I've just visited a maker of moulded parts and small gearmotors for household appliances. It wants to sell a finished product to retail chains: a robot vacuum that also mops, for flats with hard floors, rugs and pets. It plans 50,000 a year on its own lines, so it would rather make parts than buy modules.

What the buyer asks for:
- It passes under furniture 110 mm off the floor and turns round between chair legs 420 mm apart. Soft bristles may touch the legs.
- It weighs no more than 4 kg and crosses 20 mm door sills.
- It travels at 0.25 m/s or more, finds its way in the dark, stops at stairs and notices knocks.
- The fan is rated at 2,700 Pa. The label says 14.4 V and 50 W, like the rest of the range.
- It runs up to 2.5 hours on a charge at the quiet setting.
- It holds at least 500 ml of dust and 90 ml of water.
- It charges on the buyer's existing dock, which gives 24 V and 1.2 A. The dock's two sprung contacts are 95 mm apart, 57 mm out from the stop that the nose meets, and stand 12 mm above the floor. Its beacon is infrared, 38 kHz.
- The owner can empty, fill and clean it, and free hair from it, without tools.
- Safety follows IEC 60335-2-2.

Works cost has to stay under 95 euros, battery included, or the chains won't list it.

The maker runs injection presses, stamping, die casting, board assembly, painting and final assembly. Its suppliers cover springs, turned and headed parts, forging, sintering, extrusion, rubber, blow moulding, textiles, foam, motors and cells.

# The design

**A body that turns in 420 mm**

The chair legs decide the plan. A body with a square front catches its corners when it turns. Inside 420 mm, if it reaches as far ahead of the axle as to each side, its half-width can only be 210/√2 = 148 mm, which makes it 297 mm wide. A round body can be wider, so I draw one 350 mm across. The drive axle lies 12 mm behind the middle and the nose reaches 174.7 mm ahead of it, so in a turn on the spot the body sweeps 2 × 186.7 = 373 mm.

To find its way in the dark I choose between a camera and a spinning laser sensor. The camera would keep the top at 80 mm, but it needs light. The laser needs a turret 18 mm high, and at 98 mm the robot still passes under 110. The turret cap's four 6 mm posts each block the laser for about 10 degrees and its receiving lens for at least as much again, which the robot recovers as it turns. The cap slides back 2 mm onto a switch, because low furniture can pass over the bumper and hit the cap.

The bin needs the rear. A fan 83 mm deep behind it would leave about 20 of the 103 mm between the bin's front wall and the rim. I therefore put the fan in the middle, under the laser. The heights just fit: blower to 55 mm, duct from 56.4 to 67.5, laser base from 68.2. Battery and main board go in front, the roller 32 mm behind the axle, then the bin with the water tank under it.

**Driving, and crossing a sill**

At the 4 kg limit a 10 degree ramp takes 39 × sin 10° = 6.8 N. I allow 4 N for mop and brushes. On 70 mm tyres that is 10.8/2 × 0.035 = 0.19 N m a wheel. Brushless hub motors would do it quietly, but the cost target rules them out. I use brushed 385-size motors and three moulded spur stages, which the buyer can make. The ratio is 50/12 × 50/13 × 36/11 = 52. The motor's 6 mN m gives 0.25 N m at 80% efficiency, and 85 rpm gives 0.31 m/s. At a 0.5 N m peak the last mesh carries 0.5/0.0144 = 35 N, about 29 MPa at a tooth root 5 mm wide (form factor 0.3). Acetal gears always run against PA6.

The gearbox is also the suspension arm. It lies outboard of the wheel and swings 27 degrees on a 4 mm pin, which lets the wheel drop 26 mm. The wheel's middle is only 1.8 mm from the middle of the nearer 686 bearing, so the axle hardly bends. A spring pulls with about 12 N, 37.5 mm above the pivot; the axle is 56 mm away, so the tyre gets 12 × 37.5/56 = 8 N. I estimate that each tyre carries 10.5 N. The spring has to stay below that, or it would lift the body off its stops and the mop off the floor.

The underside lies at 10 mm and rises at the nose to 21.7, at about 28 degrees. With friction of 0.3, 10 N of nose weight needs about 10 N of push. The wheels give 2 × 0.2/0.035 = 11 N continuously, if the tyres, which carry 21 N together, grip with a friction above 0.5. The caster's wheel then meets the edge 9.5 mm up its 13.75 mm radius. Rolling it over takes 10 × tan 72° = 31 N, more than the tyres can grip, so the caster needs a larger wheel or room to rise.

**Keeping the mouth on the floor**

The mouth is 177 mm wide. Two side brushes, 225 mm apart and reaching 85, sweep a path 22 mm wider than the body on each side. Each has a flat motor and 40:1 gears: 0.7 mN m × 40 × 0.85 = 0.024 N m against 0.02 needed. The two gearboxes are identical, and the right motor is wired in reverse, which saves a second set of moulds.

A roller fixed in the chassis would leave a gap on hard floor or dig into a rug. I hang its housing on a pivot 52 mm ahead, so it floats about 3 mm up and 1.8 down on two skids. A thin rubber lip seals it to the bin and lets it move. The roller's motor gives 8 mN m × 7.03 × 0.9 = 0.051 N m against 0.045, at 1,200 rpm. The guard unlatches by hand, and the roller then lifts out for the hair to be cleared.

**Dust, water and energy**

The bin is about 171 cm² inside and 46.7 mm deep, or 800 ml. The filter frame takes 170 and the smaller features some more, which leaves about 600. It is clear PC, so the owner sees when it's full. The filter swings up with the lid.

For the mop, a pump would meter the water, but it adds a motor, a lead and hoses. Two capillary plugs feed the cloth with no moving parts, and cost decides for them. The price is that nothing lifts the cloth on rugs; the owner has to take it off, and the buyer has yet to say whether that suits flats with rugs.

Running 2.5 hours on one string of 18650 cells (36 Wh) would leave 14 W, too little. Two strings, 72 Wh, allow 28.8 W. On hard floor I expect 10 W for the drives and 5 W for electronics, so the fan must manage on about 14. At full power I count 24 W for the fan, 20 for the drives and 5 for electronics.

**Making and joining it**

At 50,000 a year nearly every housing is injection moulded, with walls of about 1.5 to 3 mm and draft. Chassis, bottom cover and upper shell enclose the battery and main board, so they are PC-ABS V0; most other housings are ABS. The top plate and shell shrink differently, so the plate's eight screws sit in slots that point at the turret and keep it centred. Foam parts and the cloth are die-cut, and the wheel axles and caster stem are cold headed. Blower, laser unit, motors, pack and bearings are bought.

Leads run from plugs round the main board's edge. Those to the wheel arms hang in a bight that slackens as the arm drops. Side brush, roller, blower, battery and charging leads use other plug series than the sensors, so a bumper or drop switch can't be plugged into 14.4 V. With a plug of the sensors' series, the blower's socket would also take the leads of the dock receivers and the keys.

In each wheel arm the gear-side bearing goes in first, then the axle with its gear while a tube backs that bearing's inner ring, then the wheel-side bearing and the wheel. The chassis then takes sensors and caster, wheel modules, side gearboxes, brush housing, fan and ducts, and board. The bin, the top, the bumper, the battery with its cover, the side brushes and the tank follow.

**Check against the brief**

The upward stop and the better caster that the sill calls for aren't in the model that follows, and they hold up the release.

- Height: met, 98 mm. Turning: met, 373 mm for the body and 391 over the side brushes' soft arms.
- Mass: 3.6 kg expected against 4, not shown yet; the weights of all parts have to be added up.
- 20 mm sill: missed. The nose clears it, but the tyres can't push the caster up a square edge, and the caps that stop the brush housing's upward float are weak. Each bears about 10 N before its screw hole sees 40 MPa, and 3 N on the skids, beyond the housing's weight and spring, is enough for that. A sill that carries the robot there could break them. The upward stop has to move from the caps to the chassis close to the skids, where the push has no leverage; stop and housing must then be sized for the robot's weight. The housing drops in from above, so the stop has to be fitted after it. Its place between gear case, wheels and exhaust duct, and the strength of stop, guard and housing under 39 N, have to be worked out.
- Speed: met, 0.31 m/s.
- Darkness, knocks: to be tested. Stairs: to be tested; the front floor sensors lie only 30 mm ahead of the caster's wheel, a tenth of a second. With these alone the robot would back over an edge unseen, so two more sit behind the drive wheels, 46 mm from the axle, at the cost of their leads and inputs. Braking from 0.31 m/s must show whether the 30 mm is enough or the speed has to come down toward 0.25. Backward, 117 mm of tail already hangs over the edge when the sensors see it, so that test needs a full bin and tank.
- Suction: met as the fan's rating; at the mouth, to be tested.
- 14.4 V: met. 50 W: about 49 W by estimate, to be tested. 2.5 hours: to be tested.
- Dust: met, about 600 ml against 500. Water: met, 16 × 6.6 × 1.06 cm less the ribs is about 108 ml against 90.
- Dock: met in position. The pads lie 95 mm apart, 57 behind the nose and 9.2 above the floor, so they press the contacts down 2.8. Charging takes 16.7 V × 1.2 A = 20 W of the dock's 29; the charger's losses and the electronics have to fit in the rest. Docking by the beacon is to be tested.
- No tools: met for bin, tank, cloth, roller and side brushes. With a screw through each hub, the owner would need a screwdriver before hair round the shafts can be cleared. Here the screw only holds a 7 mm washer on the shaft's end. The soft hub's square socket, 5.4 mm wide, stretches over it by at most 7% of its girth, so that a hand can push the hub on and pull it off; whether the hubs stay on over rugs has to be tested. The caster's axle clicks into its holder; whether fingers can pull it out is to be tried.
- IEC 60335-2-2: to be tested.
- Cost: not costed; a priced parts list has to come in under 95 euros before release. Brushed motors, moulded gears, shared side gearboxes and the passive mop serve it.

Other points stay open. Some like plugs with unlike pins are left on the board, such as those of the dock receivers and the keys; they need different numbers of ways. The seam at the top plate's rear rim is 0.25 mm, and a few plates will touch there, so the plate has to shrink by what the tolerances of both mouldings call for. The encoder's magnetic margin needs checking against the sensor's data sheet.

design.py (build123d, millimetres) builds the pieces and their assembly, and ends with product, the parts list, where each made piece names the folder of its shop programs. Its other words: bodies: what moves as one, the first standing still; rolls: how it runs on the floor; cables: drawn only; show: about six seconds of the product at work; along: threaded on before the wire is fixed; yearly: how many are made in a year; spec: the ratings, loads, sizes and flows of such a product. Part 1 of 5:

FILE: design.py
"""It stands on the floor and faces -y; left is -x, as its underside is marked."""

import math

from build123d import *


SIDES, HANDS = (-1, 1), ("left", "right")
WALL, THIN = 2, 1.6  # mouldings: shells, gear cases
DRAFT, DEEP_DRAFT, SHUT_OFF = 1, 0.6, 3  # degrees
SCREW, SMALL_SCREW = 3, 2  # thread-forming screws for shells and for trim
PILOT, SMALL_PILOT = 0.8 * SCREW, 0.8 * SMALL_SCREW
CLEAR, SMALL_CLEAR = SCREW + 0.4, SMALL_SCREW + 0.3
BOSS, SMALL_BOSS = 6.6, 4.6

# Body
BODY_R, HEIGHT = 175, 98
BELLY, RIM_Z, NOSE_Z, COVER = 10, 17.3, 21.7, 3  # underside; top of its ramp at the sides and, above a 20 mm threshold, at the nose; the cover's wall
HULL_Y, HULL_R, RAMP_R, RAMP_END = 5, 165.7, 144, 164  # the hull behind the bumper is set back from the middle
FLOOR, FLOOR_TOP, RAFT, RAFT_R = 23, 25, 21.8, 143  # chassis floor and its thicker middle
FLOOR_R, LEDGE_TOP = 159.3, 27  # outside this the floor steps up over the bumper's strip
DECK, DECK_TOP, TOP = 74, 77, 80
SKIRT_Z, SKIRT, SKIRT_Y = 18.8, 2.4, (18.5, 23)  # rear skirt: lower edge, wall, slanted front end
PLATE_Y, PLATE_R = -2, 165
TURRET_D, TURRET_FACE, DISC_T = 77, 68, 0.5
TURRET_POSTS, TURRET_POST, SCAN_SLOT = 35, 6, (82, 90.5)
TURRET_TRAVEL, TURRET_SPIGOT, TURRET_FOOT, TURRET_FINGER_Z = 2, 4.2, DECK - 0.2, 69  # a knock slides the cap back
BUTTON_Y, BUTTON_D = -104, 34
BUTTON_STEM, BUTTON_TRAVEL, BUTTON_PLAY = 8, 0.25, 0.3
LABEL, LABEL_Y, FILM = (114, 45), -18.5, 0.25
COVER_SCREWS, COVER_SEAT = [(73.5, -114), (71.5, -31.5), (121, 73)], 14.5
SHELL_POSTS, POST_TOP = [(82, -116), (70, -49), (156, 30), (118, 108)], 63
PLATE_SCREWS, PLATE_BOSS_Z = [(52, -142), (92, -64), (76, 54), (132, 88)], 70.5
PLATE_FLOAT = 0.4  # each boss and screw of the top plate may lie this much further in or out in its slot
VENT_Y, VENT_Z, VENT_H, VENTS = (42, 84), 35, 2.5, 6  # exhaust slots

# Bumper
BUMPER_Y, BUMPER, BUMPER_Z, BUMPER_LIP, BUMPER_END = 2, 2.8, (24.7, 76.6), 167.5, (14, 9)
BUMPER_TRAVEL, BAND, BAND_END, BAND_TOP = 4, 1.7, -60, 33
STRIP_Z, STRIP_R, STRIP_SEAT = 22.5, (163.5, 172.3), 23.7
STRIP_SCREWS = [(31.7, -164.4), (109, -129.4), (146.4, -87.6), (172, -5.6)]
GUIDE_PEGS, GUIDE_PEG, SIDE_TRAVEL = [(95, -122), (157, -4)], 5, (2.5, 1.75)  # a knock from the side moves the bumper across and back
BUMP_ANGLE, BUMP_SWITCH_Z = 36, 31  # the switches' levers, degrees from the front
WINDOW_HALF, WINDOW_Z, PANE, SIDE_PANE, EYE_HOLE, EYE_BAR = 104, (38, 63), 1.2, 15, (7.5, 10), 5
EYES, SIDE_EYE, EYE_R, EYE_Z = (-27, 0, 27), 80, 160, 50.5  # infrared sensors, degrees from the front
LEAF_AT, LEAF_T, LEAF_W, LEAF_BEND, LEAF_KINK = (15, -141, 50.5), 0.3, 8, 1.8, 10
LEAF_FOOT, LEAF_WEB, LEAF_PEG, LEAF_FREE = 4.9, 7, 4.6, 7  # bent this many degrees further than it sits, each leaf presses with 0.5 N

# Underside fittings
CLIFFS, CLIFF, CLIFF_Z = [(49.3, -145.5, 17), (147.2, -63.3, 65), (134, 58, 0)], (27.6, 11), 20.5  # x, y, degrees
SENSOR_BOARD, SENSOR_PADS, CLIFF_BOARD_Z = (22.8, 6.6, 1), [(-2.4, 1.5), (2.2, 1.5), (2.2, -1.5)], 24
CLIFF_SCREEN, CLIFF_SUNK = (1, 6.9), 0.4  # a black wall between emitter and receiver
RECEIVER, RECEIVER_EYE, RECEIVER_PADS = (22.8, 12, 1), (6.3, -1.5), [(x, y) for y in (4, -4) for x in (-2.2, 2.2)]  # the dock's beacon is seen by two receivers
PAD_AT, PAD, PAD_T, PAD_SEAT, PAD_Z = (47.5, -117.5), (23, 17), 0.4, (33, 27.6), 9.6
PAD_TAB, PAD_GRIP, PAD_FOLD = 12, PAD[0] / 2 - PAD_T, 4  # the pad's rolled sides run on as tabs
CASTER_Y, CASTER_WELL, CASTER_TRAIL, CASTER_D, CASTER_W = -126.5, 52, 10.5, 27.5, 24
CASTER_AXLE, CASTER_WAIST, CASTER_RIBS, CASTER_CROWN = (3, 32), 20, 9.2, 27
STEM_D, STEM_Z, STEM_COLLAR, SOCKET_TOP = 5, (29.5, 54.8), (36, 37.5), 52  # the stem is greased
CLIP_Z = (SOCKET_TOP + 0.5, SOCKET_TOP + 1.25)  # its end play keeps the stem from cocking between collar and clip

# Gears: module, pinion, wheel
PRESSURE, SHIFT, ADDENDUM, BACKLASH = math.radians(20), 0.35, 0.85, 0.1
WHEEL_STAGES = [(0.5, 12, 50), (0.6, 13, 50), (0.8, 11, 36)]
SIDE_STAGES = [(0.5, 9, 57), (0.5, 9, 57)]
ROLLER_STAGES = [(0.7, 13, 54), (0.8, 13, 22)]
WHEEL_PINION, SIDE_PINION, ROLLER_PINION = 5, 4, 5  # widths on the motors' shafts

# Motors: can, length, end cap, tabs, shaft, shaft's length, boss, boss's height, screws from the axis, thread
MOTOR_385 = (27.7, 37.8, 5.5, 5, 2.3, 12, 10, 2, 8, 2.5)
MOTOR_300 = (24.4, 12.3, 2.5, 2.5, 2, 8, 6, 1.2, 8.5, 2)
MOTOR_WALL = 1.5  # under the heads of the motors' screws, which have a locking patch

# Detector switch of bumper, wheels and turret: case; holes (from the middle, size, above the foot); hinge; lever; terminals (from the middle, width, length)
SWITCH = ((12.8, 6.5, 5.8), (3.25, 2, 1.5), (-5.4, 5.3), (12.8, 3.2), (5.08, 1.2, 3.5))
LEVER_LIFT, LEVER_TRAVEL, LEVER_DROPPED, LEVER_T = 28, 26, 8, 0.3  # degrees, but for its thickness; it closes 5 degrees below its lift
SWITCH_SCREW = 1.6

# Wheel modules; places are (y, z)
TRACK, WHEEL_D, WHEEL_W, RIM_D, LUGS, LUG_H = 240, 70, 17, 60, 20, 2
AXLE, AXLE_D, AXLE_END_D, AXLE_X = (12, WHEEL_D / 2), 6, 5.5, (113, 137)
PIVOT, PIVOT_D, PIVOT_X, DROP = (-44, 29), 4, (124.8, 152.8), 27
WHEEL_MOTOR, WHEEL_TRAIN = (-38, 49), -30
ARM_X, ARM_SEAM, ARM_BEVEL = (129.5, 146), 134, (10.5, 0.4)
ARM_SCREWS, ARM_JOINT = [(-29, 24.8), (-11.5, 53.4), (3.5, 18.9)], 139.6
GEAR_PLANES, GEAR_PIN = (132, 137, 137.5, 143), 2
BEARING_X = (119.3, 126.3)
FINGER_R, FINGER_D, SPRING_R, SPRING_X, SPRING_POST, HOOK_PEG = 42.3, 4, 37.5, 138.2, 18.5, 4.2
PEG_HEAD, PEG_NOSE, PEG_FLAT = (SPRING_X + 3.6, SPRING_X + 5), (1, 2.4), 0.15  # the rear peg's head and the front peg's nose keep the spring's hooks on; the nose's height and width, and the flat under it
FENDER_X, SHELF, ARM_STOP = (107, 132.2), 62.5, 56
HOUSING_SCREWS, DROP_SWITCH_X, HOOK_NOSE = [(102, -4), (135, -58.5), (140, 39)], 120, 1.2
ENCODER_BOARD, ENCODER_SOCKET = (26, 1.6), 11
WHEEL_WELL = [(128.2, -41, 2), (148.7, -41, 2), (146.8, 28.6, 1), (130.4, 28.6), (130.4, 48, 1), (107.8, 48, 1), (110.6, -29, 2), (128.2, -29)]

# Side brushes
BRUSH_AT, BRUSH_ANGLES, HUB_D, ARM_R, ARM_W, REACH = (112.5, -93.5), (-4, -51), 30, 41, 6.3, 85
DISH_R, DISH_Z = 43, 16.5
HUB_Z, TUFT_Z, TUFT_SLOPE, TUFT_D, TUFT_ROOT = (7, 13, 16.6), 5.4, 6, 2.6, 7  # the tips press on the floor
JOURNAL, SQUARE = 8, 5.4  # output shafts of all brushes
SIDE_BUSH_Z, SIDE_PLANES, SIDE_LID, SIDE_LUGS, SIDE_PIN = 18.7, (26.9, 30.9, 31.5, 34.5), 37.8, 20, 1.5

# Roller and its floating housing
ROLLER, ROLLER_R, ROLLER_X, MOUTH = (44, 18.5), 18.9, 2.5, (177, 28, 65.5)  # bristles and blades press on the floor
CORE_D, CORE_HALF, END_D, END_HALF, ROWS, VEE, FIRST_ROW = 18, 80.5, 22, 86, 3, 42, -125
CORE_END, CORE_BORE, GROOVE_D, GROOVE_W = 83, 12, 14.4, 2.1  # each strip's tongue lies in a groove, and runs on under the end caps
WIRES, WIRE_D, WIRE_Z, WIRE_Y = 29.5, 1.2, 6, (25, 67)
GUARD_HALF, GUARD_Y, GUARD_Z, GUARD_RAMP, GUARD_BAR_Z, GUARD_TOP = 103.3, (24.1, 80.5), 4, (48, 3), 6.2, 11.5
SKID, SKID_Y, SKID_Z, GUARD_LATCH, GUARD_LATCH_TRAVEL = (96, 101.2), (48, 67.5), 0.6, (31.5, 48.5, 72), 3
GUARD_TABS, REAR_TABS, GUARD_TAB, TAB_Z = (-50, 2.5, 50), (-68, 68), 10, (15.5, 18)
LATCH_POST, LATCH_Z, LATCH_SPRING = (-27, 74.5), 8.9, (-19, -9)
TUNNEL_R, TUNNEL_X, FLANGE_HALF = 20, (-88, 103.3), 86
HANGER, HANGER_X, HANGER_D, HANGER_CAP, FLOAT, SINK = (-8, 28.5), 66.5, 5, 31.2, 3.3, 2  # it rides on the floor, and follows it by these degrees up and down
FLOAT_SPRING_AT = (0, 40, 41)
THROAT_HALF, THROAT_Z, THROAT_Y, THROAT_RISE = 35, (30, 44), 68.6, 30
THROAT_LIP, THROAT_EDGE, FLAP, FLAP_T, FLAP_OPEN = (3.8, 4.4), 0.6, (76, 14, 3.6), 0.5, 70  # the seal's flare, height and edge; the flap's width, free and glued length
ROLLER_TRAIN, ROLLER_PLANES, ROLLER_LID = (115, 135), (90.3, 94.5, 95, 99.3), 100.2
ROLLER_CASE_SCREWS, ROLLER_LID_SCREWS = [(50, 43), (21.2, 29.5)], [(58.5, 45.5), (11.5, 37.5)]
IDLER_X, IDLER_PIN, IDLER_PIN_X = (89.2, 96.3), (3, 20), 84.8

# Air way
BLOWER_Y, BLOWER_Z, SCROLL_Z, BLOWER_INLET, BLOWER_COLLAR = -14, (19, 55), (28, 47), 26, 37
BLOWER_LUGS, BLOWER_LUG_Z, BLOWER_LEAD = [(-31, 16), (34, -47.5)], 35, (-30, -52.5)
BLOWER_MOUTH = ((48.6, 22), (29, 34))
DUCT_HALF, DUCT_Z, DUCT_END, DUCT_WALL, DUCT_SCREWS = 35, (56.4, 66), 69.1, 1.5, [(-50, -36), (50, -36), (-47, 2)]
EXHAUST_FLOOR, EXHAUST_ROOF = ((20.5, 28), (32, 45)), ((14, 48.6), (32, 66))  # (y, z) where they rise over the brush housing
EXHAUST_SIDES = [(62, 15, 6), (62, 27, 4), (100, 50, 12), (140, 50, 20)], [(107, 69.3, 20), (91, 69.3, 6), (84, 64, 6), (36, 64, 26), (36, 22, 2)]
EXHAUST_END, EXHAUST_W, EXHAUST_SCREWS = (167.2, 22), 40, [(51.8, 1.5), (130, 82)]  # radius and degrees: it ends at the right vent

# Bin
BAY_HALF, BAY_Z, BAY_FRONT, BAY_END = 103.5, (19, 21), 85.5, 131.5
BIN_HALF, BIN_Y, BIN_RIM, BIN_TOP, BIN_WALL, BIN_TRAVEL = 103.7, 72, 69.9, 71.3, 2.2, 205
BIN_HINGE, BIN_PIN, BIN_EAR, LID_OPEN, BIN_PILOT = (69.6, BIN_TOP), (2, 8), (82.5, 85), 162, 2.5
CLASP_X, CLASP_Y, CLASP_Z, CLASP_T, CLASP_BARB, CLASP_LIFT = (24, 40), 168, (51, 55), 1.7, 0.9, 4.5  # the two loops that hold the lid shut
FILTER, MESH, SEAL_W = (119, 54.2, 8.7), 0.5, 3.4
CATCH_HALF, CATCH_Y, CATCH_POST, CATCH_SEAT, CATCH_TRAVEL = 15, 157, 166, 48, 2.5
CATCH_TONGUE, CATCH_RAMP = (20, 3.4), (DECK - 0.6, DECK + 1.7)
FILTER_HALF, FILTER_Y, FILTER_Z = 62, (77, 136.2), 47
FILTER_TAB, FILTER_BARB = (62.8, 18), (1.5, 10, 5)  # the frame hangs in two tabs of the lid: their place and width; its barbs' depth, width and height
FILTER_RAMP = 7  # the barbs' ramps run on above the tabs' windows, and centre the frame

# Tank and mop
TANK_Y, TANK_Z, TANK_WALL, TANK_TRAVEL = 86, (4.5, 6.3, 18.7), 1.8, 95
TANK_SHOULDER = [(126, TANK_Y, 4), (128, 96, 6), (141, 103)]
WATER_HALF, WATER_END, FILLER, BREATHER, WICKS = 80, 154, (-58, 112), (58, 112), (40, 120)
HOOK_X, HOOK_Y, HOOK_FOOT, HOOK_TIP = 98, (90, 126), TANK_Z[2] - TANK_WALL - 0.2, (4, 2.2)  # the hooks' tips slope down, to lift a low tank
RAIL, RAIL_Y, LEAD_IN = (2, 1.9), (TANK_Y, 168), (2.5, 10)  # a middle rail keeps the tank straight; the mouths of its groove and of the hooks' slots flare
TONGUE_X, TONGUE_Y, TONGUE_T, BARB_Y, BARB_H = (83, 93), (100, 134), 3, 128, 1.9
FINGER_X, TANK_KEY_Z, TONGUE_PRESS = 102.2, (7.3, 9), 3.8  # a finger has 20 x 12 over each latch's key; degrees that free the latch
CLOTH, HEM, HEM_W, EDGING, PILE = 3, 0.5, 9, 3.8, 0.8  # the pile presses on the floor
TAPE, TAPES = (50, 16), [(-85, 110), (0, 100), (85, 110), (0, 140)]
CLOTH_NOTCH = [(22, 176), (12.5, 156, 10)]
TAIL_Y, TAIL_D, TAIL_PIN = 164.5, 6, (1.5, 10)

# Lidar, battery, boards
LIDAR_Z, LIDAR_D, LIDAR_SCREWS, LIDAR_MOTOR = (68.2, 70.2, 94.5), 58, (41, 24), (52, 65)
BELT_Z, BELT_D, LIDAR_PULLEYS = 72.3, 1.5, (56, 8)
BATTERY, BATTERY_Y, BATTERY_Z, BAY_ROOF = (132, 37.4, 37), -79, 13.4, 54.4
BAY_WALL, BATTERY_LEAD, BATTERY_PLUG, BATTERY_PLUG_Z = 2.6, (75.5, BATTERY_Y), (8, 13), (19.5, 44)
BOARD, BOARD_Y, BOARD_Z, BOARD_SCREWS = (132, 74, 1.6), -97, 57, [(61, -65), (23, -129)]
KEY_BOARD, KEY_BOARD_Z, KEY_SCREWS, KEY_H, KEY_PADS = (60, 30, 1.2), 67.5, 25, 4.3, [(8.5 + 3 * k, -10) for k in range(4)]
SPEAKER_AT, SPEAKER_D = (167, 158, 46), 28  # radius, degrees and height: it faces the left vent
SOCKET_H, LEAD_Z, LEAD_D, SIGNAL_D = 7.6, 72, 1.3, 0.9
SIDE_SOCKETS = {
    "wheel": (6, 61.5, 20.5, 90), "rear cliff": (3, 61.5, 8.5, 90), "drop": (2, 61.5, 0.5, 90), "brush": (2, 61.5, -7.5, 90), "side eye": (3, 61.5, -17, 90), "side cliff": (3, 61.5, -26.5, 90),
    "front cliff": (3, 52.5, -32.5, 0), "eye": (3, 43, -32.5, 0), "bump": (2, 34, -32.5, 0),
}
POWER_SOCKETS, POWER_PITCH = {"left brush": "XH", "right brush": "XH", "pads": "EH", "roller": "XH", "blower": "XH", "battery": "XH"}, 2.5  # JST series; the PH plugs of switches and sensors don't fit them
SOCKETS = {  # on the main board: ways, x, y, degrees
    **{f"{hand} {name}": (ways, side * x, y, a) for hand, side in zip(HANDS, SIDES) for name, (ways, x, y, a) in SIDE_SOCKETS.items()},
    "speaker": (2, -51, 32.5, 0), "blower": (4, -27, 32.5, 0), "turret": (2, 8, 32.5, 0), "lidar": (5, 19, 32.5, 0),
    "dock": (4, -14.5, -32.5, 0), "middle eye": (3, -4.3, -32.5, 0), "keys": (4, 6, -32.5, 0), "pads": (2, 15.8, -32.5, 0),
    "roller": (2, -40, 32.5, 0), "battery": (7, 45, 32.5, 0),
}


# Outlines and features that the pieces share
def tan(degrees):
    return math.tan(math.radians(degrees))


def polar(r, degrees, about=(0, 0)):
    return about[0] + r * math.cos(math.radians(degrees)), about[1] + r * math.sin(math.radians(degrees))


def bearing_to(a, b):
    return math.degrees(math.atan2(b[1] - a[1], b[0] - a[0]))


def both(*points):
    """Each place on the left, then each on the right."""
    return [(side * p[0], *p[1:]) for side in SIDES for p in points]


def upward(face):
    return face if face.normal_at().Z > 0 else -face


def pair(*faces):
    return [upward(f.mirror(Plane.YZ)) for f in faces] + list(faces)


def circle(d, x=0, y=0):
    return Face(Wire.make_circle(d / 2, Plane((x, y, 0))))


def circles(d, places):
    return [circle(d, *p[:2]) for p in places]


def polygon(*corners):
    """Corners are (x, y) or (x, y, radius)."""
    ends, edges = [], []
    for before, here, after in zip(corners[-1:] + corners[:-1], corners, corners[1:] + corners[:1]):
        p, r = Vector(*here[:2]), here[2] if len(here) > 2 else 0
        a, b = (Vector(*before[:2]) - p).normalized(), (Vector(*after[:2]) - p).normalized()
        half = math.radians(a.get_angle(b)) / 2
        ends.append((p + a * (r / math.tan(half)), p + (a + b).normalized() * (r / math.sin(half) - r), p + b * (r / math.tan(half))) if r else (p,))
    for here, after in zip(ends, ends[1:] + ends[:1]):
        edges += [Edge.make_three_point_arc(*here)] if len(here) > 1 else []
        edges += [Edge.make_line(here[-1], after[0])] if (here[-1] - after[0]).length > 1e-6 else []
    return upward(Face(Wire(edges)))


def symmetric(*corners):
    """A polygon from the corners of its right half."""
    return polygon(*corners, *[(-c[0], *c[1:]) for c in corners[::-1] if c[0]])


def rect(x0, x1, y0, y1, r=0):
    return polygon((x0, y0, r), (x1, y0, r), (x1, y1, r), (x0, y1, r))


def oblong(size, x=0, y=0, r=0, grow=0):
    return rect(x - size[0] / 2 - grow, x + size[0] / 2 + grow, y - size[1] / 2 - grow, y + size[1] / 2 + grow, r)


def arch(x, y, r, foot):
    """A half circle about (x, y) whose legs spread by the draft as they run to the height foot."""
    way = 1 if foot < y else -1
    left, right = polar(r, way * (180 - DRAFT), (x, y)), polar(r, way * DRAFT, (x, y))
    spread = abs(foot - left[1]) * tan(DRAFT)
    legs = [right, (right[0] + spread, foot), (left[0] - spread, foot), left]
    return upward(Face(Wire([Edge.make_three_point_arc(left, (x, y + way * r), right), *[Edge.make_line(p, q) for p, q in zip(legs, legs[1:])]])))


def hull(*rings, inset=0):
    """The outline that a band takes round circles (x, y, radius)."""
    rings = [(x, y, r - inset) for x, y, r in rings]
    touched = [max(rings, key=lambda c: Vector(*c[:2]).dot(Vector(*polar(1, a))) + c[2]) for a in range(0, 360, 3)]
    touched = [c for c, last in zip(touched, touched[-1:] + touched[:-1]) if c != last]
    ways = [bearing_to(a, b) - math.degrees(math.acos((a[2] - b[2]) / math.dist(a[:2], b[:2]))) for a, b in zip(touched, touched[1:] + touched[:1])]
    edges = []
    for ring, after, come, go in zip(touched, touched[1:] + touched[:1], ways[-1:] + ways[:-1], ways):
        edges.append(Edge.make_three_point_arc(*[polar(ring[2], come + (go - come) % 360 * k / 2, ring) for k in range(3)]))
        edges.append(Edge.make_line(polar(ring[2], go, ring), polar(after[2], go, after)))
    return upward(Face(Wire(edges)))


def inset(face, by):
    return upward(Face(face.outer_wire().offset_2d(-by, kind=Kind.INTERSECTION)))


def common(a, b):
    return [upward(f) for f in (a & b).faces()]


def prism(face, z0, z1, draft=0):
    """The outline lies at z0 and narrows toward z1 by the draft."""
    solid = Solid.extrude(Pos(0, 0, z0) * face, (0, 0, z1 - z0))
    sides = [f for f in solid.faces() if abs(f.normal_at().Z) < 0.5]
    return solid.draft(sides, Plane((0, 0, z0), z_dir=(0, 0, z1 - z0)), draft) if draft else solid


def across(profile, x0, x1):
    """A profile in (y, z) drawn out along x."""
    return Plane.YZ * prism(profile, x0, x1)


def along(profile, y0, y1, draft=0):
    """A profile in (x, z) drawn out along y."""
    return Plane.XZ * prism(profile, -y0, -y1, draft)


def turned(*profile, x=0, y=0):
    """A profile in (r, z) turned about z."""
    return Pos(x, y) * Solid.revolve(Plane.XZ * polygon(*profile), 360, Axis.Z)


def pad(outlines, z0, z1, draft=DRAFT, mode=Mode.ADD):
    """Extrudes outlines from z0 to z1 into the piece being built; walls to 3 mm take no draft."""
    faces = [f for o in (outlines if isinstance(outlines, list) else [outlines]) for f in o.faces()]
    add([prism(f, z0, z1, draft if abs(z1 - z0) > 3 else 0) for f in faces], mode=mode)


def pocket(outlines, z0, z1, draft=DRAFT):
    pad(outlines, z0, z1, draft, Mode.SUBTRACT)


def bore(d, places, z0, z1, lead=0):
    """Parallel holes from z0 to z1, with a lead-in chamfer at z0."""
    mouth = [(d / 2 + lead, z0), (d / 2, z0 + math.copysign(lead, z1 - z0))] if lead else [(d / 2, z0)]
    add([turned((0, z0), *mouth, (d / 2, z1), (0, z1), x=p[0], y=p[1]) for p in places], mode=Mode.SUBTRACT)


def pilot(d, places, z0, z1):
    """Deep holes for thread-forming screws, drafted about their size."""
    pocket(circles(d + abs(z1 - z0) * tan(DEEP_DRAFT), places), z0, z1, DEEP_DRAFT)


def bearing_seat(d, place, z0, z1):
    """A seat that grips by 0.09 on a parallel land, behind a lead-in and a drafted mouth; shoulders hold the ring both ways."""
    r, way = d / 2 - 0.045, math.copysign(1, z1 - z0)
    cut(turned((0, z0), (r + 0.4, z0), (r + 0.12, z0 + 0.3 * way), (r, z1 - 2.7 * way), (r, z1), (0, z1), x=place[0], y=place[1]))


def cut(*solids):
    add(list(solids), mode=Mode.SUBTRACT)


CENTRE = [(0, 0)]


def gear_outline(stage, wheel):
    """The involute pinion or wheel of a stage, with a tooth on +x."""
    module, teeth, shift = stage[0], stage[1 + wheel], -SHIFT if wheel else SHIFT
    pitch = module * teeth / 2
    base, tip, root = pitch * math.cos(PRESSURE), pitch + module * (ADDENDUM + shift), pitch - module * (1.25 - shift)
    involute = lambda a: math.tan(a) - a
    thick = module * (math.pi / 2 + 2 * shift * math.tan(PRESSURE)) - BACKLASH / 2
    half = lambda r: math.degrees(thick / 2 / pitch + involute(PRESSURE) - involute(math.acos(min(base / r, 1))))
    foot = base if base > root + 0.1 else root
    flank, edges = (foot, (foot + tip) / 2, tip), []
    for k in range(teeth):
        a, step = 360 * k / teeth, 360 / teeth
        rising, falling = [polar(r, a - half(r)) for r in flank], [polar(r, a + half(r)) for r in flank[::-1]]
        edges += [Edge.make_three_point_arc(*rising), Edge.make_line(rising[-1], falling[0]), Edge.make_three_point_arc(*falling)]
        gap = [falling[-1], *([polar(root, a + half(foot)), polar(root, a + step - half(foot))] if foot > root else []), polar(foot, a + step - half(foot))]
        edges += [Edge.make_line(p, q) for p, q in zip(gap, gap[1:])]
    return upward(Face(Wire(edges)))


def centres(stage):
    return stage[0] * (stage[1] + stage[2]) / 2


def tip_radius(stage):
    return stage[0] * (stage[2] / 2 + ADDENDUM - SHIFT)


def meshed(stages, shafts, last=0):
    """The angle of each shaft, from the motor to the output, at which all teeth mesh."""
    angles = [last]
    for (_, pinion, wheel), a, b in zip(stages[::-1], shafts[::-1], shafts[-2::-1]):
        line = bearing_to(a, b)
        angles.insert(0, line + 180 + 180 / pinion - (angles[0] - line) * wheel / pinion)
    return angles


def between(a, to_a, b, to_b):
    """The lower of the two places at these distances from a and b."""
    d = math.dist(a, b)
    return polar(to_a, bearing_to(a, b) - math.degrees(math.acos((to_a**2 + d**2 - to_b**2) / (2 * to_a * d))), a)


def lever_tip(degrees):
    """Where the face of a switch's lever ends."""
    x, y = polar(SWITCH[3][0], degrees, SWITCH[2])
    return x, y + LEVER_T / 2


def switch_holes(place):
    """The hole by the hinge takes a screw, the other a peg."""
    return [tuple((place * Pos(s * SWITCH[1][0], 0)).position)[:2] for s in SIDES]


def facing_front(x, y, z):
    """A switch on each side, lying flat on z with its lever forward and hinged inboard."""
    return [Pos(-x, y, z + SWITCH[0][2] / 2) * Rot(0, 0, 180), Pos(x, y, z + SWITCH[0][2] / 2) * Rot(180, 0, 0)]


# Places that follow from the sizes
WHEEL_IDLER = polar(centres(WHEEL_STAGES[0]), WHEEL_TRAIN, WHEEL_MOTOR)
WHEEL_SHAFTS = [WHEEL_MOTOR, WHEEL_IDLER, between(WHEEL_IDLER, centres(WHEEL_STAGES[1]), AXLE, centres(WHEEL_STAGES[2])), AXLE]
WHEEL_MOTOR_SCREWS = [polar(s * MOTOR_385[8], WHEEL_TRAIN + 90, WHEEL_MOTOR) for s in SIDES]
FINGER, SPRING_PEG = polar(FINGER_R, 90, PIVOT), polar(SPRING_R, 90, PIVOT)
SHELF_Y = polar(FINGER_R, 90 - DROP, PIVOT)[0] + FINGER_D / 2  # the finger stops here at full drop
DROP_SWITCH_Z = SHELF + 1.8
DROP_SWITCHES = facing_front(DROP_SWITCH_X, SHELF_Y - 0.1 + lever_tip(LEVER_DROPPED)[1], DROP_SWITCH_Z)
BUMP_SWITCH_AT = (-lever_tip(LEVER_LIFT)[0], lever_tip(LEVER_LIFT)[1] + BUMPER + 0.3 - BODY_R, BUMP_SWITCH_Z)  # its tip lies just off the bumper's wall
BUMP_SWITCHES = [Pos(0, BUMPER_Y) * Rot(0, 0, s * BUMP_ANGLE) * place for s, place in zip(SIDES, facing_front(*BUMP_SWITCH_AT))]
SIDE_SHAFTS = [(0, 0), (-centres(SIDE_STAGES[0]), 0), (0, 0)]  # the motor stands over the output
SIDE_SCREWS = [(SIDE_SHAFTS[1][0] / 2, s * SIDE_LUGS) for s in SIDES]
ROLLER_IDLER = polar(centres(ROLLER_STAGES[1]), ROLLER_TRAIN[0], ROLLER)
ROLLER_SHAFTS = [polar(centres(ROLLER_STAGES[0]), ROLLER_TRAIN[1], ROLLER_IDLER), ROLLER_IDLER, ROLLER]
ROLLER_MOTOR_SCREWS = [polar(s * MOTOR_385[8], ROLLER_TRAIN[1] + 90, ROLLER_SHAFTS[0]) for s in SIDES]
MOUTH_X = (ROLLER_X - MOUTH[0] / 2, ROLLER_X + MOUTH[0] / 2)
HEEL_Z = FLOOR_TOP + (20.5 - HANGER[0]) * tan(SINK)  # the brush housing's arms land on the floor's edge when the robot is lifted
HANGER_SCREWS = both((HANGER_X, HANGER[0] - 7.5))
LIDAR_BOSSES = both(LIDAR_SCREWS, (LIDAR_SCREWS[0], -LIDAR_SCREWS[1]))
TURRET_FEET = [polar(TURRET_POSTS, 135 + 90 * k) for k in range(4)]
TURRET_FINGER, *TURRET_SCREWS = TURRET_FEET  # the rear left foot works the switch, and the spring presses on the rear right one
TURRET_SPRING_AT = (TURRET_FEET[3][0], TURRET_FEET[3][1] + TURRET_SPIGOT / 2, DECK + 1.4)
TURRET_HINGE = polar(TURRET_SPIGOT / 2 + 0.25, 90 - LEVER_LIFT, polar(SWITCH[3][0] - 1, 180 - LEVER_LIFT, TURRET_FINGER))
TURRET_SWITCH = facing_front(TURRET_HINGE[0] - SWITCH[2][0], TURRET_HINGE[1] + SWITCH[2][1], DECK - SWITCH[0][2])[1]
CLIFF_PLACES = [Pos(side * x, y) * Rot(0, 0, side * a) for side in SIDES for x, y, a in CLIFFS]
EYE_PLACES = [Pos(0, BUMPER_Y) * Rot(0, 0, a) for a in (-SIDE_EYE, *EYES, SIDE_EYE)]  # each looks along its own -y
EYE_RADII = [EYE_R, EYE_R - 12, EYE_R - 3, EYE_R - 12, EYE_R]
RECEIVER_Z = EYE_Z + SENSOR_BOARD[1] / 2 + RECEIVER[1] / 2 + RECEIVER_EYE[1]  # the dock's receivers stand on the middle sensor
SIDE_EYE_Y = polar(BODY_R, SIDE_EYE - 90, (0, BUMPER_Y))[1]
PORT_FOAM, PORT_RIM, SEAT_FOAM, SEAL_FOAM = 4, (6, 4), 4, 2  # at the bin's outlet, at frame and blower, under lid and filter: soft skinned PU foam, 4 kPa when squeezed by its 30%
HOOK_NOTCH = HOOK_FOOT - HOOK_TIP[1] - 2.4  # in the tank's front wall
SEAL_GAP = BIN_TOP - BIN_RIM
PAD_LEG = WALL + PAD_FOLD + (0.75 * math.pi - 2) * PAD_T  # a tab before it is folded
FILTER_TOP = FILTER_Z + BIN_WALL + MESH + SEAL_GAP + FILTER[2]
FLAP_Z = THROAT_Z[1] - 1
FLAP_PLANE = Plane((0, BIN_Y + BIN_WALL + (BIN_RIM - FLAP_Z) * tan(DEEP_DRAFT), FLAP_Z), x_dir=(1, 0, 0), z_dir=(0, *polar(1, DEEP_DRAFT)))  # the inside of the bin's front wall
BLOWER_FACE = Pos(0, BLOWER_Y) * Pos(*[sum(c) / 2 for c in zip(*BLOWER_MOUTH)]) * Rot(0, 0, bearing_to(*BLOWER_MOUTH) - 90) * Pos(0.2, 0)
EXHAUST_FACE = Rot(0, 0, EXHAUST_END[1]) * Pos(EXHAUST_END[0], 0)  # the x of both points with the air
EXHAUST_LUGS = [(*p, z) for p, (_, z) in zip(EXHAUST_SCREWS, EXHAUST_FLOOR)]
SPEAKER_FACE = Rot(0, 0, SPEAKER_AT[1]) * Pos(SPEAKER_AT[0], 0)  # its x points outward


# Body
def tank_outline():
    beyond = polar(40, bearing_to(*TANK_SHOULDER[1:]), TANK_SHOULDER[-1])
    face = common(symmetric(*TANK_SHOULDER[:2], beyond, (beyond[0], 2 * BODY_R)), circle(2 * BODY_R))[0]
    widest = face.vertices().sort_by(Axis.X)
    return upward(face.fillet_2d(7, [widest[0], widest[-1]]))


def behind_gap(back=0):
    """All that lies behind the slanted gap between bumper and skirt."""
    return symmetric((HULL_R - 9, 2 * SKIRT_Y[0] - SKIRT_Y[1] + back), (HULL_R + 18, 2 * SKIRT_Y[1] - SKIRT_Y[0] + back), (HULL_R + 18, 200))


def belly(lift=0):
    """What lies above the underside, with the dishes round the side brushes and a ramp that is steepest at the nose."""
    run = (RAMP_END - RAMP_R) / (RIM_Z - BELLY)
    back = run - (HULL_R - RAMP_R) / (NOSE_Z - BELLY)
    ring = lambda rise: Wire.make_circle(RAMP_R + run * rise, Plane((0, HULL_Y + back * rise, BELLY + lift + rise), x_dir=(0, 1, 0), z_dir=(0, 0, 1)))
    with BuildPart() as above:
        add(Solid.make_loft([ring(0), ring(60)], ruled=True))
        add(across(polygon((-100, RIM_Z + lift + 115 * tan(10)), (15, RIM_Z + lift), (240, RIM_Z + lift), (240, 60), (-100, 60)), -240, 240))  # the flat rim behind the bumper
        cut(*[turned((0, 0), (DISH_R + 2, 0), (DISH_R + 2, BELLY - 1 + lift), (DISH_R - 13, DISH_Z + lift, 50), (0, DISH_Z + lift), x=x, y=y) for x, y in both(BRUSH_AT)])
    return above.part


def make_bottom_cover():
    screws, well = both(*COVER_SCREWS), 8
    with BuildPart() as cover:
        with BuildSketch(mode=Mode.PRIVATE) as outline:
            add(circle(2 * HULL_R, 0, HULL_Y))
            add(common(circle(2 * (BODY_R - SKIRT - 0.3)), behind_gap()))
            add(circles(HUB_D + 6, both(BRUSH_AT)))
            add(symmetric(*[(c[0] + 0.8, c[1] - 0.8, *c[2:]) for c in TANK_SHOULDER], (200, 103), (200, 200)), mode=Mode.SUBTRACT)
        pad(outline.sketch, 0, STRIP_Z - 0.2, 0)
        add(belly(), mode=Mode.INTERSECT)
        cut(belly(COVER))
        pad(circles(well + 3.4, screws), COVER_SEAT + 1.8, BELLY + 1.9, -DRAFT)  # screw wells
        pad([oblong((1.8, 30), x, BATTERY_Y) for x in (-50, -17, 17, 50)], BELLY + 1, BATTERY_Z)  # the battery's cradle
        ribs = pair(*[oblong((1.8, 62), x, -14) for x in (40, 58, 90)], oblong((50, 1.8), 65, -45), oblong((50, 1.8), 65, -8)) + [oblong((180, 1.8), 0, 16)]
        pad(ribs, BELLY + 2, RAFT - 1.8)
        pocket(circles(well, screws), BELLY, COVER_SEAT)
        bore(CLEAR, screws, BELLY, FLOOR)
        openings = [circle(CASTER_WELL, 0, CASTER_Y), *circles(HUB_D + 2, both(BRUSH_AT)), *pair(polygon(*WHEEL_WELL), oblong(PAD_SEAT, *PAD_AT, 6.4, 0.5))]
        openings += [place * (oblong((CLIFF[0], CLIFF[1] + 10), 0, -5, 2, 0.6) if place.position.Y < 0 else oblong(CLIFF, r=2, grow=0.6)) for place in CLIFF_PLACES]  # the front ones run out through the rim
        openings += [symmetric((GUARD_HALF + 2, 20.7, 1), (GUARD_HALF + 2, GUARD_Y[1] + 1.2, 1), (FLANGE_HALF + 1.2, GUARD_Y[1] + 1.2), (FLANGE_HALF + 1.2, TANK_Y))]
        pocket(openings, 0, FLOOR, 0)
        pocket(oblong(LABEL, 0, LABEL_Y, 5.3, 0.3), BELLY, BELLY + FILM)
    return cover.part


def make_label():
    with BuildPart() as label:
        pad(oblong(LABEL, r=5), 0, FILM)
    return label.part


def make_screw_seal():
    with BuildPart() as seal:
        pad(circle(6.5), 0, FILM)
    return seal.part


def bay_wall():
    """The right wall of the bin's bay, with the wing that stops the bin."""
    return polygon((FLANGE_HALF + 2, BIN_Y - 2), (BAY_HALF + 2.5, BIN_Y - 2), (BAY_HALF + 2.5, BAY_END), (BAY_HALF, BAY_END + 1.8), (BAY_HALF, BIN_Y + 0.5), (FLANGE_HALF + 2, BIN_Y + 0.5))


def peg_window(x, y):
    """A bumper's peg rests on the short front side; the 45 degree flanks turn a knock from the side into a move across and back, and centre it again."""
    r, (aside, back) = GUIDE_PEG / 2, SIDE_TRAVEL
    return Pos(x, y) * symmetric((1.8, -r), (aside + r + 0.2, back - 0.85), (aside + r + 0.2, back + 0.9), (r - 0.1, BUMPER_TRAVEL + r))


def peg_tab(x, y):
    """The two rounds of the strip's tab that carries a peg."""
    return (x, y, 3.6), (*polar(STRIP_R[0] + 2.5, bearing_to((0, HULL_Y), (x, y)), (0, HULL_Y)), 4)


def tab_rooms(grow):
    moves = [(0, 0), *both(SIDE_TRAVEL, (1, BUMPER_TRAVEL))]
    return pair(*[hull(*[(x + dx, y + dy, r + grow) for x, y, r in peg_tab(*peg) for dx, dy in moves]) for peg in GUIDE_PEGS])


def under_hook():
    """The room of the right pivot pin's inner end, open to the front and below."""
    (y, z), r = PIVOT, PIVOT_D / 2 + 0.1
    side = polygon((y - 5, RAFT - 1), (y + r + 0.15, RAFT - 1), (y + r, z + r, r - 0.05), (y - 5, z + r))
    return across(side, 100, 140) & prism(rect(PIVOT_X[0] - 0.4, ARM_X[0] - 0.3, y - HOOK_NOSE - 0.1, y + 5), RAFT - 1, z + 5, DEEP_DRAFT)


def hook_side(top=None, under=1.8):
    """The foot of a tank's hook, with its sloping tip; or, up to top, its web."""
    (y0, y1), (run, fall) = HOOK_Y, HOOK_TIP
    line = lambda z: [(y0, z), (y1 - run, z), (y1, z - fall)]
    return polygon(*line(HOOK_FOOT - under), *([(y1, top), (y0, top)] if top else line(HOOK_FOOT)[::-1]))

def make_chassis():
    hollow_posts, cover_bosses, brushes = both(*SHELL_POSTS), both(*COVER_SCREWS), both(BRUSH_AT)
    side_bosses = both(*[(BRUSH_AT[0] + x, BRUSH_AT[1] + y) for x, y in SIDE_SCREWS])
    wheel_bosses, leaves = both(*HOUSING_SCREWS), both(LEAF_AT[:2])
    cell_bay, seat = oblong(BATTERY, 0, BATTERY_Y, 3, 0.9), oblong(PAD_SEAT, *PAD_AT, 6)
    whole, cliff_holes = circle(2 * HULL_R, 0, HULL_Y), [place * oblong(CLIFF, r=1, grow=-1) for place in CLIFF_PLACES]
    switch_posts, switch_pegs = zip(*[switch_holes(place) for place in BUMP_SWITCHES])
    with BuildPart() as chassis:
        with BuildSketch(mode=Mode.PRIVATE) as floor:
            add(whole)
            add(common(circle(2 * (BODY_R - SKIRT - 0.4)), behind_gap(3.3)))
            add([rect(-BAY_HALF - 1, BAY_HALF + 1, 20.5, 200), rect(-BAY_HALF - 1, -75, 15.5, 30)], mode=Mode.SUBTRACT)  # roller and bin
            add(pair(polygon((129.2, -52, 1), (146.6, -52, 1), (146.6, 31, 1), (130.2, 31), (130.2, 48.5, 1), (109.2, 48.5, 1), (109.2, -26, 1), (129.2, -26))), mode=Mode.SUBTRACT)
            add(cliff_holes, mode=Mode.SUBTRACT)
            add([circle(52, 0, BLOWER_Y), oblong((13, 7), *BLOWER_LEAD, 2), oblong(BATTERY_PLUG, *BATTERY_LEAD, 0.3, 0.1), *circles(16.2, brushes)], mode=Mode.SUBTRACT)
        with BuildSketch(mode=Mode.PRIVATE) as ledge:
            add([whole - circle(2 * (FLOOR_R - WALL), 0, HULL_Y), *[face for room in tab_rooms(0.5 + WALL) for face in common(room, whole)]])
            add([rect(-200, 200, SKIRT_Y[0] + WALL, 200), *cliff_holes], mode=Mode.SUBTRACT)
            add(pair(rect(0, PIVOT_X[1] + 0.3, BRUSH_AT[1] - 17, PIVOT[0] + 4.6), rect(0, ARM_X[1] + 3.3, PIVOT[0], 34)), mode=Mode.SUBTRACT)  # gear cases and wheel housings
        with BuildSketch(mode=Mode.PRIVATE) as rebate:  # under the ledge, for the bumper's strip
            add(rect(-200, 200, -200, SKIRT_Y[0]) - circle(2 * FLOOR_R, 0, HULL_Y))
            add(tab_rooms(0.5))
            add([place * oblong(CLIFF, r=2, grow=0.2) for place in CLIFF_PLACES], mode=Mode.SUBTRACT)
        pad(floor.sketch, FLOOR, FLOOR_TOP)
        pad(ledge.sketch, FLOOR_TOP, LEDGE_TOP)
        pad(common(floor.sketch, circle(2 * RAFT_R, 0, HULL_Y)), FLOOR, RAFT)
        pocket([place * oblong(CLIFF, r=2, grow=0.2) for place in CLIFF_PLACES if place.position.Y > 0], RAFT, FLOOR)  # seats of the rear cliff windows
        cut(*[prism(face, FLOOR_TOP, FLOOR, -2 * DRAFT) for face in rebate.faces()])
        cut(*[prism(peg_window(x, y), FLOOR_TOP, LEDGE_TOP, -DRAFT) for x, y in both(*GUIDE_PEGS)])

        # The bin's bay, with the hooks that carry the tank
        pad(pair(bay_wall()), FLOOR, DECK - 0.2, DEEP_DRAFT)
        pad(pair(rect(BAY_HALF, BAY_HALF + 2.5, BAY_FRONT, BAY_END)), FLOOR, BAY_Z[0], DEEP_DRAFT)
        bay_floor = common(rect(-BAY_HALF - 0.9, BAY_HALF + 0.9, BAY_FRONT, 200), circle(2 * BODY_R - 1))[0]
        fingers = rect(TONGUE_X[0] - 1.2, BAY_HALF + 2, TONGUE_Y[1] + 1.2, 200)
        pad(bay_floor - pair(rect(HOOK_X + 2, HOOK_X + 5, *HOOK_Y), rect(TONGUE_X[0] + 1, TONGUE_X[1] - 1, BARB_Y - 6, BARB_Y + 0.2), fingers), *BAY_Z)
        pad(rect(-RAIL[0] / 2, RAIL[0] / 2, *RAIL_Y), BAY_Z[0], BAY_Z[0] - RAIL[1])
        for side in SIDES:
            web, foot = [across(hook_side(top), side * HOOK_X, side * (HOOK_X + wide)) for top, wide in ((BAY_Z[0], 2), (None, 5))]
            add((web + foot) & prism(rect(side * HOOK_X, side * (HOOK_X + 6), *HOOK_Y), BAY_Z[0], BELLY, DEEP_DRAFT))

        # Walls and ribs
        rim = circle(2 * HULL_R - 0.2, 0, HULL_Y) - circle(2 * HULL_R - 5, 0, HULL_Y)
        pad(pair(*common(rim, rect(150, 180, -8, 24))), FLOOR_TOP, DECK - 0.2, DEEP_DRAFT)
        rear = circle(2 * (BODY_R - SKIRT - 1.2)) - circle(2 * (BODY_R - SKIRT - 3.9))
        pad(common(rim, rect(-21, 21, -180, 0)), FLOOR_TOP, WINDOW_Z[0], DEEP_DRAFT)
        pad(pair(*common(rim, rect(101, 111, -180, 0)), *common(rear, rect(BAY_HALF + 9, 180, VENT_Y[1] + 2, 180))), FLOOR_TOP, DECK - 3, DEEP_DRAFT)
        pad(pair(*common(rear, rect(0, 180, 28, VENT_Y[1] + 0.5))), FLOOR_TOP, VENT_Z - 2, DEEP_DRAFT)
        pad(pair(oblong((2.2, 64), 57, -28), oblong((2.2, 52), 79, -22), oblong((36, 2.2), 124, 65), oblong((36, 2.2), 123, 96)), FLOOR_TOP, FLOOR_TOP + 20)

        # Battery bay, caster well and pad seats
        pad(inset(cell_bay, -BAY_WALL), FLOOR, BAY_ROOF, DEEP_DRAFT)
        pad(inset(cell_bay, -BAY_WALL), FLOOR, BELLY + COVER + 3, DEEP_DRAFT)
        pad(circle(CASTER_WELL + 4.4, 0, CASTER_Y) + oblong((31, 3.6), 0, CASTER_Y + 24.2), FLOOR, STEM_COLLAR[1] + WALL)
        add(prism(circle(CASTER_WELL + 4.4, 0, CASTER_Y), FLOOR, RIM_Z + 2, DRAFT) & belly(COVER + 0.2))
        pad(circle(STEM_D + 4.4, 0, CASTER_Y), STEM_COLLAR[1] + 1, SOCKET_TOP)
        add([prism(face, FLOOR, 0, DRAFT) & belly(PAD_Z - BELLY) for face in pair(inset(seat, -0.2))])  # the ramp runs on across their corners

        # Posts and bosses
        pad(circles(11.4, hollow_posts), FLOOR_TOP, POST_TOP, DEEP_DRAFT)
        pad(circles(BOSS + 1.4, DUCT_SCREWS), FLOOR_TOP, DUCT_Z[0], DEEP_DRAFT)
        pad(circles(BOSS, BLOWER_LUGS), FLOOR_TOP, BLOWER_LUG_Z)
        add([prism(circle(BOSS, x, y), FLOOR_TOP, z, DRAFT) for x, y, z in EXHAUST_LUGS])
        pad(circles(BOSS, side_bosses), FLOOR_TOP, SIDE_LID - WALL)
        pad(circles(BOSS, cover_bosses), FLOOR, COVER_SEAT + 1.8)
        pad(circles(BOSS, wheel_bosses), FLOOR, RIM_Z + 1)
        pad(circles(SMALL_BOSS + 0.6, both(BOARD_SCREWS[0])), BAY_ROOF, BOARD_Z)
        pad(circles(SMALL_BOSS + 0.8, both(BOARD_SCREWS[1])), STEM_COLLAR[1] + 1, BOARD_Z)
        pad(pair(hull((*LEAF_AT[:2], 2.5), (LEAF_AT[0], LEAF_AT[1] + LEAF_PEG, 1.8))), STEM_COLLAR[1] + 1, LEAF_AT[2])
        pad(circles(1.9, both((LEAF_AT[0], LEAF_AT[1] + LEAF_PEG))), LEAF_AT[2], LEAF_AT[2] + 1.5)
        pad(pair(*[rect(x, x + 2.2, HANGER[0] - 5.5, HANGER[0] + 5.5) for x in (HANGER_X - 4.5, HANGER_X + 2.3)]) + circles(BOSS, HANGER_SCREWS), FLOOR_TOP, HANGER_CAP)
        cut(*[across(arch(*HANGER, HANGER_D / 2 + 0.1, HANGER_CAP + 1), s * (HANGER_X - 5), s * (HANGER_X + 5)) for s in SIDES])
        plan = rect(PIVOT_X[0] - 2.4, ARM_X[0] - 0.3, PIVOT[0] - HOOK_NOSE - 0.1, PIVOT[0] + 7)  # a hook takes the wheel's load from each pivot pin
        hook = across(arch(*PIVOT, 5.5, FLOOR_TOP), 100, 140) & prism(plan, RAFT - 1, 40, DEEP_DRAFT)
        add([hook, mirror(hook, Plane.YZ, Mode.PRIVATE)])
        cut(under_hook(), mirror(under_hook(), Plane.YZ, Mode.PRIVATE))
        pad(pair(oblong((2, 6), PIVOT_X[1] + 1.3, PIVOT[0])), FLOOR_TOP, PIVOT[1] + 2)  # keep the pins in
        pad(circles(3.8, switch_posts + switch_pegs), FLOOR_TOP + 1, BUMP_SWITCH_Z)
        pad(circles(SWITCH[1][1] - 0.1, switch_pegs), BUMP_SWITCH_Z, BUMP_SWITCH_Z + 3)
        r, z = SPEAKER_D / 2, SPEAKER_AT[2]  # the speaker's rim is glued to a notched wall
        pad(SPEAKER_FACE * rect(-4, 2.2, -r - 2.2, r + 2.2), FLOOR_TOP, z + 4, DEEP_DRAFT)
        pocket(SPEAKER_FACE * rect(-6, 0, -r - 0.3, r + 0.3), z + 4, FLOOR_TOP, DEEP_DRAFT)
        cut(SPEAKER_FACE * across(arch(0, z, r - 2.2, z + 5), -1, 3))
        pad(SPEAKER_FACE * rect(-3, 1, -1, 1), FLOOR_TOP, z - r)
        for place, r, top in zip(EYE_PLACES, EYE_RADII, (EYE_Z, EYE_Z, RECEIVER_Z, EYE_Z, EYE_Z)):
            pad([place * oblong((3, 4.2), s * (SENSOR_BOARD[0] / 2 - 0.2), -r) for s in SIDES], FLOOR_TOP, top + 0.5, DEEP_DRAFT)
            pad(common(place * rect(-1, 1, -BODY_R, -r - 0.4), inset(whole, 0.3)), FLOOR_TOP, top + SENSOR_BOARD[1] / 2, DEEP_DRAFT)  # screens the emitter from the receiver
            pocket([place * oblong((4, SENSOR_BOARD[2]), s * (SENSOR_BOARD[0] / 2 - 0.2), -r) for s in SIDES], EYE_Z - SENSOR_BOARD[1] / 2, top + 1, 0)
        pad(pair(oblong((2.6, 8), SENSOR_BOARD[0] / 2 - 0.2, BUMPER_Y - EYE_RADII[2])), FLOOR_TOP, STEM_COLLAR[1] + 1.5, DEEP_DRAFT)

        # Hollows, from below and from above
        pocket(cell_bay, BATTERY_Z, BAY_ROOF - BAY_WALL, DEEP_DRAFT)
        pocket(oblong(BATTERY_PLUG, BATTERY[0] / 2 + 2, BATTERY_Y), BATTERY_Z, RAFT)  # the battery's lead
        pocket(circle(CASTER_WELL + 0.2, 0, CASTER_Y), BELLY + COVER + 3, STEM_COLLAR[1])
        cut(*[prism(face, FLOOR_TOP, 0, DRAFT) & belly(PAD_Z + WALL - BELLY) for face in pair(inset(seat, 1.7))])
        pocket(pair(*[oblong((1.2, PAD_TAB + 0.4), PAD_AT[0] + s * (PAD[0] / 2 - 0.45), PAD_AT[1]) for s in SIDES]), PAD_Z, PAD_Z + WALL)
        pocket(circles(7.8, hollow_posts), RAFT, POST_TOP - WALL, DEEP_DRAFT)
        pocket(circles(4.4, DUCT_SCREWS), RAFT, DUCT_Z[0] - 11, DEEP_DRAFT)
        bore(CLEAR, hollow_posts, POST_TOP - WALL, POST_TOP)
        bore(STEM_D + 0.2, [(0, CASTER_Y)], STEM_COLLAR[1], SOCKET_TOP, 0.4)
        bore(PILOT, DUCT_SCREWS, DUCT_Z[0], DUCT_Z[0] - 9)
        bore(PILOT, cover_bosses + wheel_bosses + HANGER_SCREWS, BELLY, SIDE_LID)
        pilot(PILOT, side_bosses, SIDE_LID - WALL, FLOOR_TOP)
        pilot(PILOT, BLOWER_LUGS, BLOWER_LUG_Z, FLOOR_TOP)
        for x, y, z in EXHAUST_LUGS:
            bore(PILOT, [(x, y)], z, z - 7.5)
        bore(SMALL_PILOT, both(*BOARD_SCREWS), BOARD_Z, BOARD_Z - 6)
        pilot(SMALL_PILOT, leaves, LEAF_AT[2], LEAF_AT[2] - 9)
        bore(0.8 * SWITCH_SCREW, switch_posts, BUMP_SWITCH_Z, BUMP_SWITCH_Z - 4.8)
    return chassis.part


def bin_opening():
    """The bin's way through the skirt, with a lead-in for the tongue of its catch."""
    half = CATCH_TONGUE[0] / 2 + 1
    lead_in = polygon((BODY_R - 6.5, DECK), (BODY_R + 5.5, DECK + 12 * tan(20)), (260, DECK + 12 * tan(20)), (260, DECK))
    return prism(rect(-BIN_HALF - 1.1, BIN_HALF + 1.1, 100, 260), SKIRT_Z - 1, DECK, DEEP_DRAFT) + across(lead_in, -half, half)


def turret_slots(d):
    return [hull((x, y + (d - TURRET_SPIGOT) / 2, d / 2), (x, y + TURRET_TRAVEL - (d - TURRET_SPIGOT) / 2, d / 2)) for x, y in TURRET_FEET]


def plate_slots(d):
    """They point at the turret, so they centre the top plate however much more or less it shrinks than the shell."""
    return [hull(*[(*polar(s * PLATE_FLOAT, bearing_to((0, 0), p), p), d / 2) for s in SIDES]) for p in both(*PLATE_SCREWS)]


def under_deck():
    return prism(rect(-HULL_R - 0.9, HULL_R + 0.9, -260, 40), SKIRT_Z, DECK, DEEP_DRAFT)


def vents(side):
    return [across(rect(*VENT_Y, VENT_Z + 2 * VENT_H * k, VENT_Z + VENT_H * (2 * k + 1), 1.2), side * 148, side * 260) for k in range(VENTS)]


def shell_skin(under=0):
    """The rear skirt's outside, or a surface that much under it."""
    r, top = BODY_R - under, DECK if under else TOP - 0.4
    return turned((0, SKIRT_Z), (r, SKIRT_Z), (r - (top - SKIRT_Z) * tan(DEEP_DRAFT), top, 3 if under else 6), (0, top))


def make_upper_shell():
    keys = both((KEY_SCREWS, BUTTON_Y))
    with BuildPart() as shell:
        add(shell_skin())
        pad(behind_gap(), SKIRT_Z, TOP, DEEP_DRAFT, Mode.INTERSECT)
        cut(shell_skin(SKIRT) & prism(behind_gap(2.4), SKIRT_Z, TOP, DEEP_DRAFT))
        cut(under_deck())
        pocket(circle(2 * (BODY_R - SKIRT - 0.15)), SKIRT_Z, RIM_Z + COVER + 0.2)  # the bottom cover's rim
        pad(circle(2 * HULL_R - 2, 0, HULL_Y), DECK, DECK_TOP)
        pocket(circle(2 * PLATE_R + 0.5, 0, PLATE_Y), DECK_TOP, TOP)
        cut(bin_opening(), *vents(-1), *vents(1))
        pad(circles(BOSS + 0.4, both(*SHELL_POSTS)), DECK, POST_TOP)
        pad(plate_slots(9), DECK, PLATE_BOSS_Z - THIN)
        pad(circles(SMALL_BOSS + 0.4, LIDAR_BOSSES), DECK, LIDAR_Z[1])
        pad(circles(SMALL_BOSS + 0.4, keys), DECK, KEY_BOARD_Z + KEY_BOARD[2])
        pad([oblong((200, 1.8), 0, 46), oblong((126, 1.8), 0, -44), *pair(oblong((1.8, 82), 68, 4.3))], DECK, DECK - 3)
        pad(oblong((50, 1.8), 0, 46), DECK - 3, DUCT_Z[1] + DUCT_WALL + 0.1)  # backs the duct against the brush housing's spring
        pocket(plate_slots(5.6), DECK_TOP, PLATE_BOSS_Z)
        key_hole, catch_hole = circle(BUTTON_D + 5.6, 0, BUTTON_Y), rect(-CATCH_TONGUE[0] / 2 - 0.5, CATCH_TONGUE[0] / 2 + 0.5, CATCH_Y, CATCH_Y + CATCH_TONGUE[1] + 0.5)
        (x, y, z), (d, _, length, *_) = TURRET_SPRING_AT, TURRET_SPRING
        pad(rect(x - d, x + d, y + 3.5, y + length + 1.5), DECK, z - d / 2 - 1.5)  # the trough of the turret's spring
        pocket(rect(x - d / 2 - 0.15, x + d / 2 + 0.15, y, y + length), DECK_TOP, z - d / 2 - 0.1, 0)
        pad(circles(SWITCH[1][1] - 0.1, switch_holes(TURRET_SWITCH)), DECK, DECK - 3)
        pocket([circle(LIDAR_D + 2), key_hole, catch_hole, *turret_slots(TURRET_SPIGOT + 0.3)], DECK, DECK_TOP)
        pilot(PILOT, both(*SHELL_POSTS), POST_TOP, DECK)
        bore(SMALL_PILOT, LIDAR_BOSSES + keys, KEY_BOARD_Z, DECK_TOP)
        pocket(plate_slots(SMALL_CLEAR), PLATE_BOSS_Z - THIN, PLATE_BOSS_Z)
    return shell.part


def make_top_plate():
    with BuildPart() as plate:
        add(turned((0, DECK_TOP), (PLATE_R, DECK_TOP), (PLATE_R, TOP, 1.4), (0, TOP), y=PLATE_Y))
        add(turned((TURRET_D / 2 - 1.8, TOP), (TURRET_D / 2, TOP), (TURRET_D / 2 - 0.1, SCAN_SLOT[0], 0.6), (TURRET_D / 2 - 1.7, SCAN_SLOT[0])))  # the turret's collar
        pad(circles(5.2, both(*PLATE_SCREWS)), DECK_TOP, PLATE_BOSS_Z)
        pocket([circle(LIDAR_D + 2), circle(BUTTON_D + 0.5, 0, BUTTON_Y), *turret_slots(TURRET_SPIGOT + 0.3)], DECK_TOP, TOP)
        pocket([oblong((TURRET_POST + 1.4, TURRET_POST + TURRET_TRAVEL + 1.4), x, y + TURRET_TRAVEL / 2) for x, y in TURRET_FEET], TOP, SCAN_SLOT[0])  # the cap's posts slide here
        pad(oblong((BUTTON_D + 2, 1.2), 0, BUTTON_Y), DECK_TOP, TOP, 0)  # the bar between the two keys
        bore(SMALL_PILOT, both(*PLATE_SCREWS), PLATE_BOSS_Z, DECK_TOP)
    return plate.part


def make_turret_cap():
    r = TURRET_D / 2
    with BuildPart() as cap:
        add(turned((0, HEIGHT), (TURRET_FACE / 2 + 1, HEIGHT), (r - 0.15, HEIGHT - 0.7, 2), (r, SCAN_SLOT[1]), (r - WALL, SCAN_SLOT[1]), (r - WALL - 0.15, HEIGHT - 2.6, 1), (0, HEIGHT - 2.4)))
        pocket(circle(TURRET_FACE + 0.4), HEIGHT, HEIGHT - DISC_T)
        pad(circles(TURRET_POST, TURRET_FEET), HEIGHT - 2.2, TOP, DEEP_DRAFT)
        pad(circles(TURRET_SPIGOT, TURRET_SCREWS), TOP, TURRET_FOOT, DEEP_DRAFT)  # they slide in the slots of plate and deck
        pad(circle(TURRET_SPIGOT, *TURRET_FINGER), TOP, TURRET_FINGER_Z, DEEP_DRAFT)
        pilot(SMALL_PILOT, TURRET_SCREWS, TURRET_FOOT, TURRET_FOOT + 12)
    return cap.part


def make_turret_disc():
    with BuildPart() as disc:
        pad(circle(TURRET_FACE), 0, DISC_T)
    return disc.part


def make_button():
    half = lambda d, gap: common(circle(d), rect(-d, d, gap, d))[0]
    flange = DECK_TOP - BUTTON_PLAY  # the key rests on its switch, clear of the top plate
    with BuildPart() as button:
        pad(half(BUTTON_D, 0.8), flange, TOP + 0.3, DEEP_DRAFT)
        chamfer(button.edges().group_by(Axis.Z)[-1], 0.3)
        pad(half(BUTTON_D + 4, 0.8), flange, flange - 1.3)
        pocket(inset(half(BUTTON_D, 0.8), 1.5), flange - 1.3, TOP - 1.4)
        pad(circle(3, 0, BUTTON_STEM), TOP - 1, KEY_BOARD_Z + KEY_BOARD[2] + KEY_H)
    return button.part


# Bumper
def bumper_radius(z):
    return BODY_R - (z - BUMPER_Z[0]) * tan(DEEP_DRAFT)


def ahead_of_ends():
    slope = (BUMPER_END[1] - BUMPER_END[0]) / (BUMPER_Z[1] - BUMPER_Z[0])
    return across(polygon((-260, 0), (BUMPER_END[0] - slope * BUMPER_Z[0], 0), (BUMPER_END[1] + 10 * slope, BUMPER_Z[1] + 10), (-260, BUMPER_Z[1] + 10)), -260, 260)
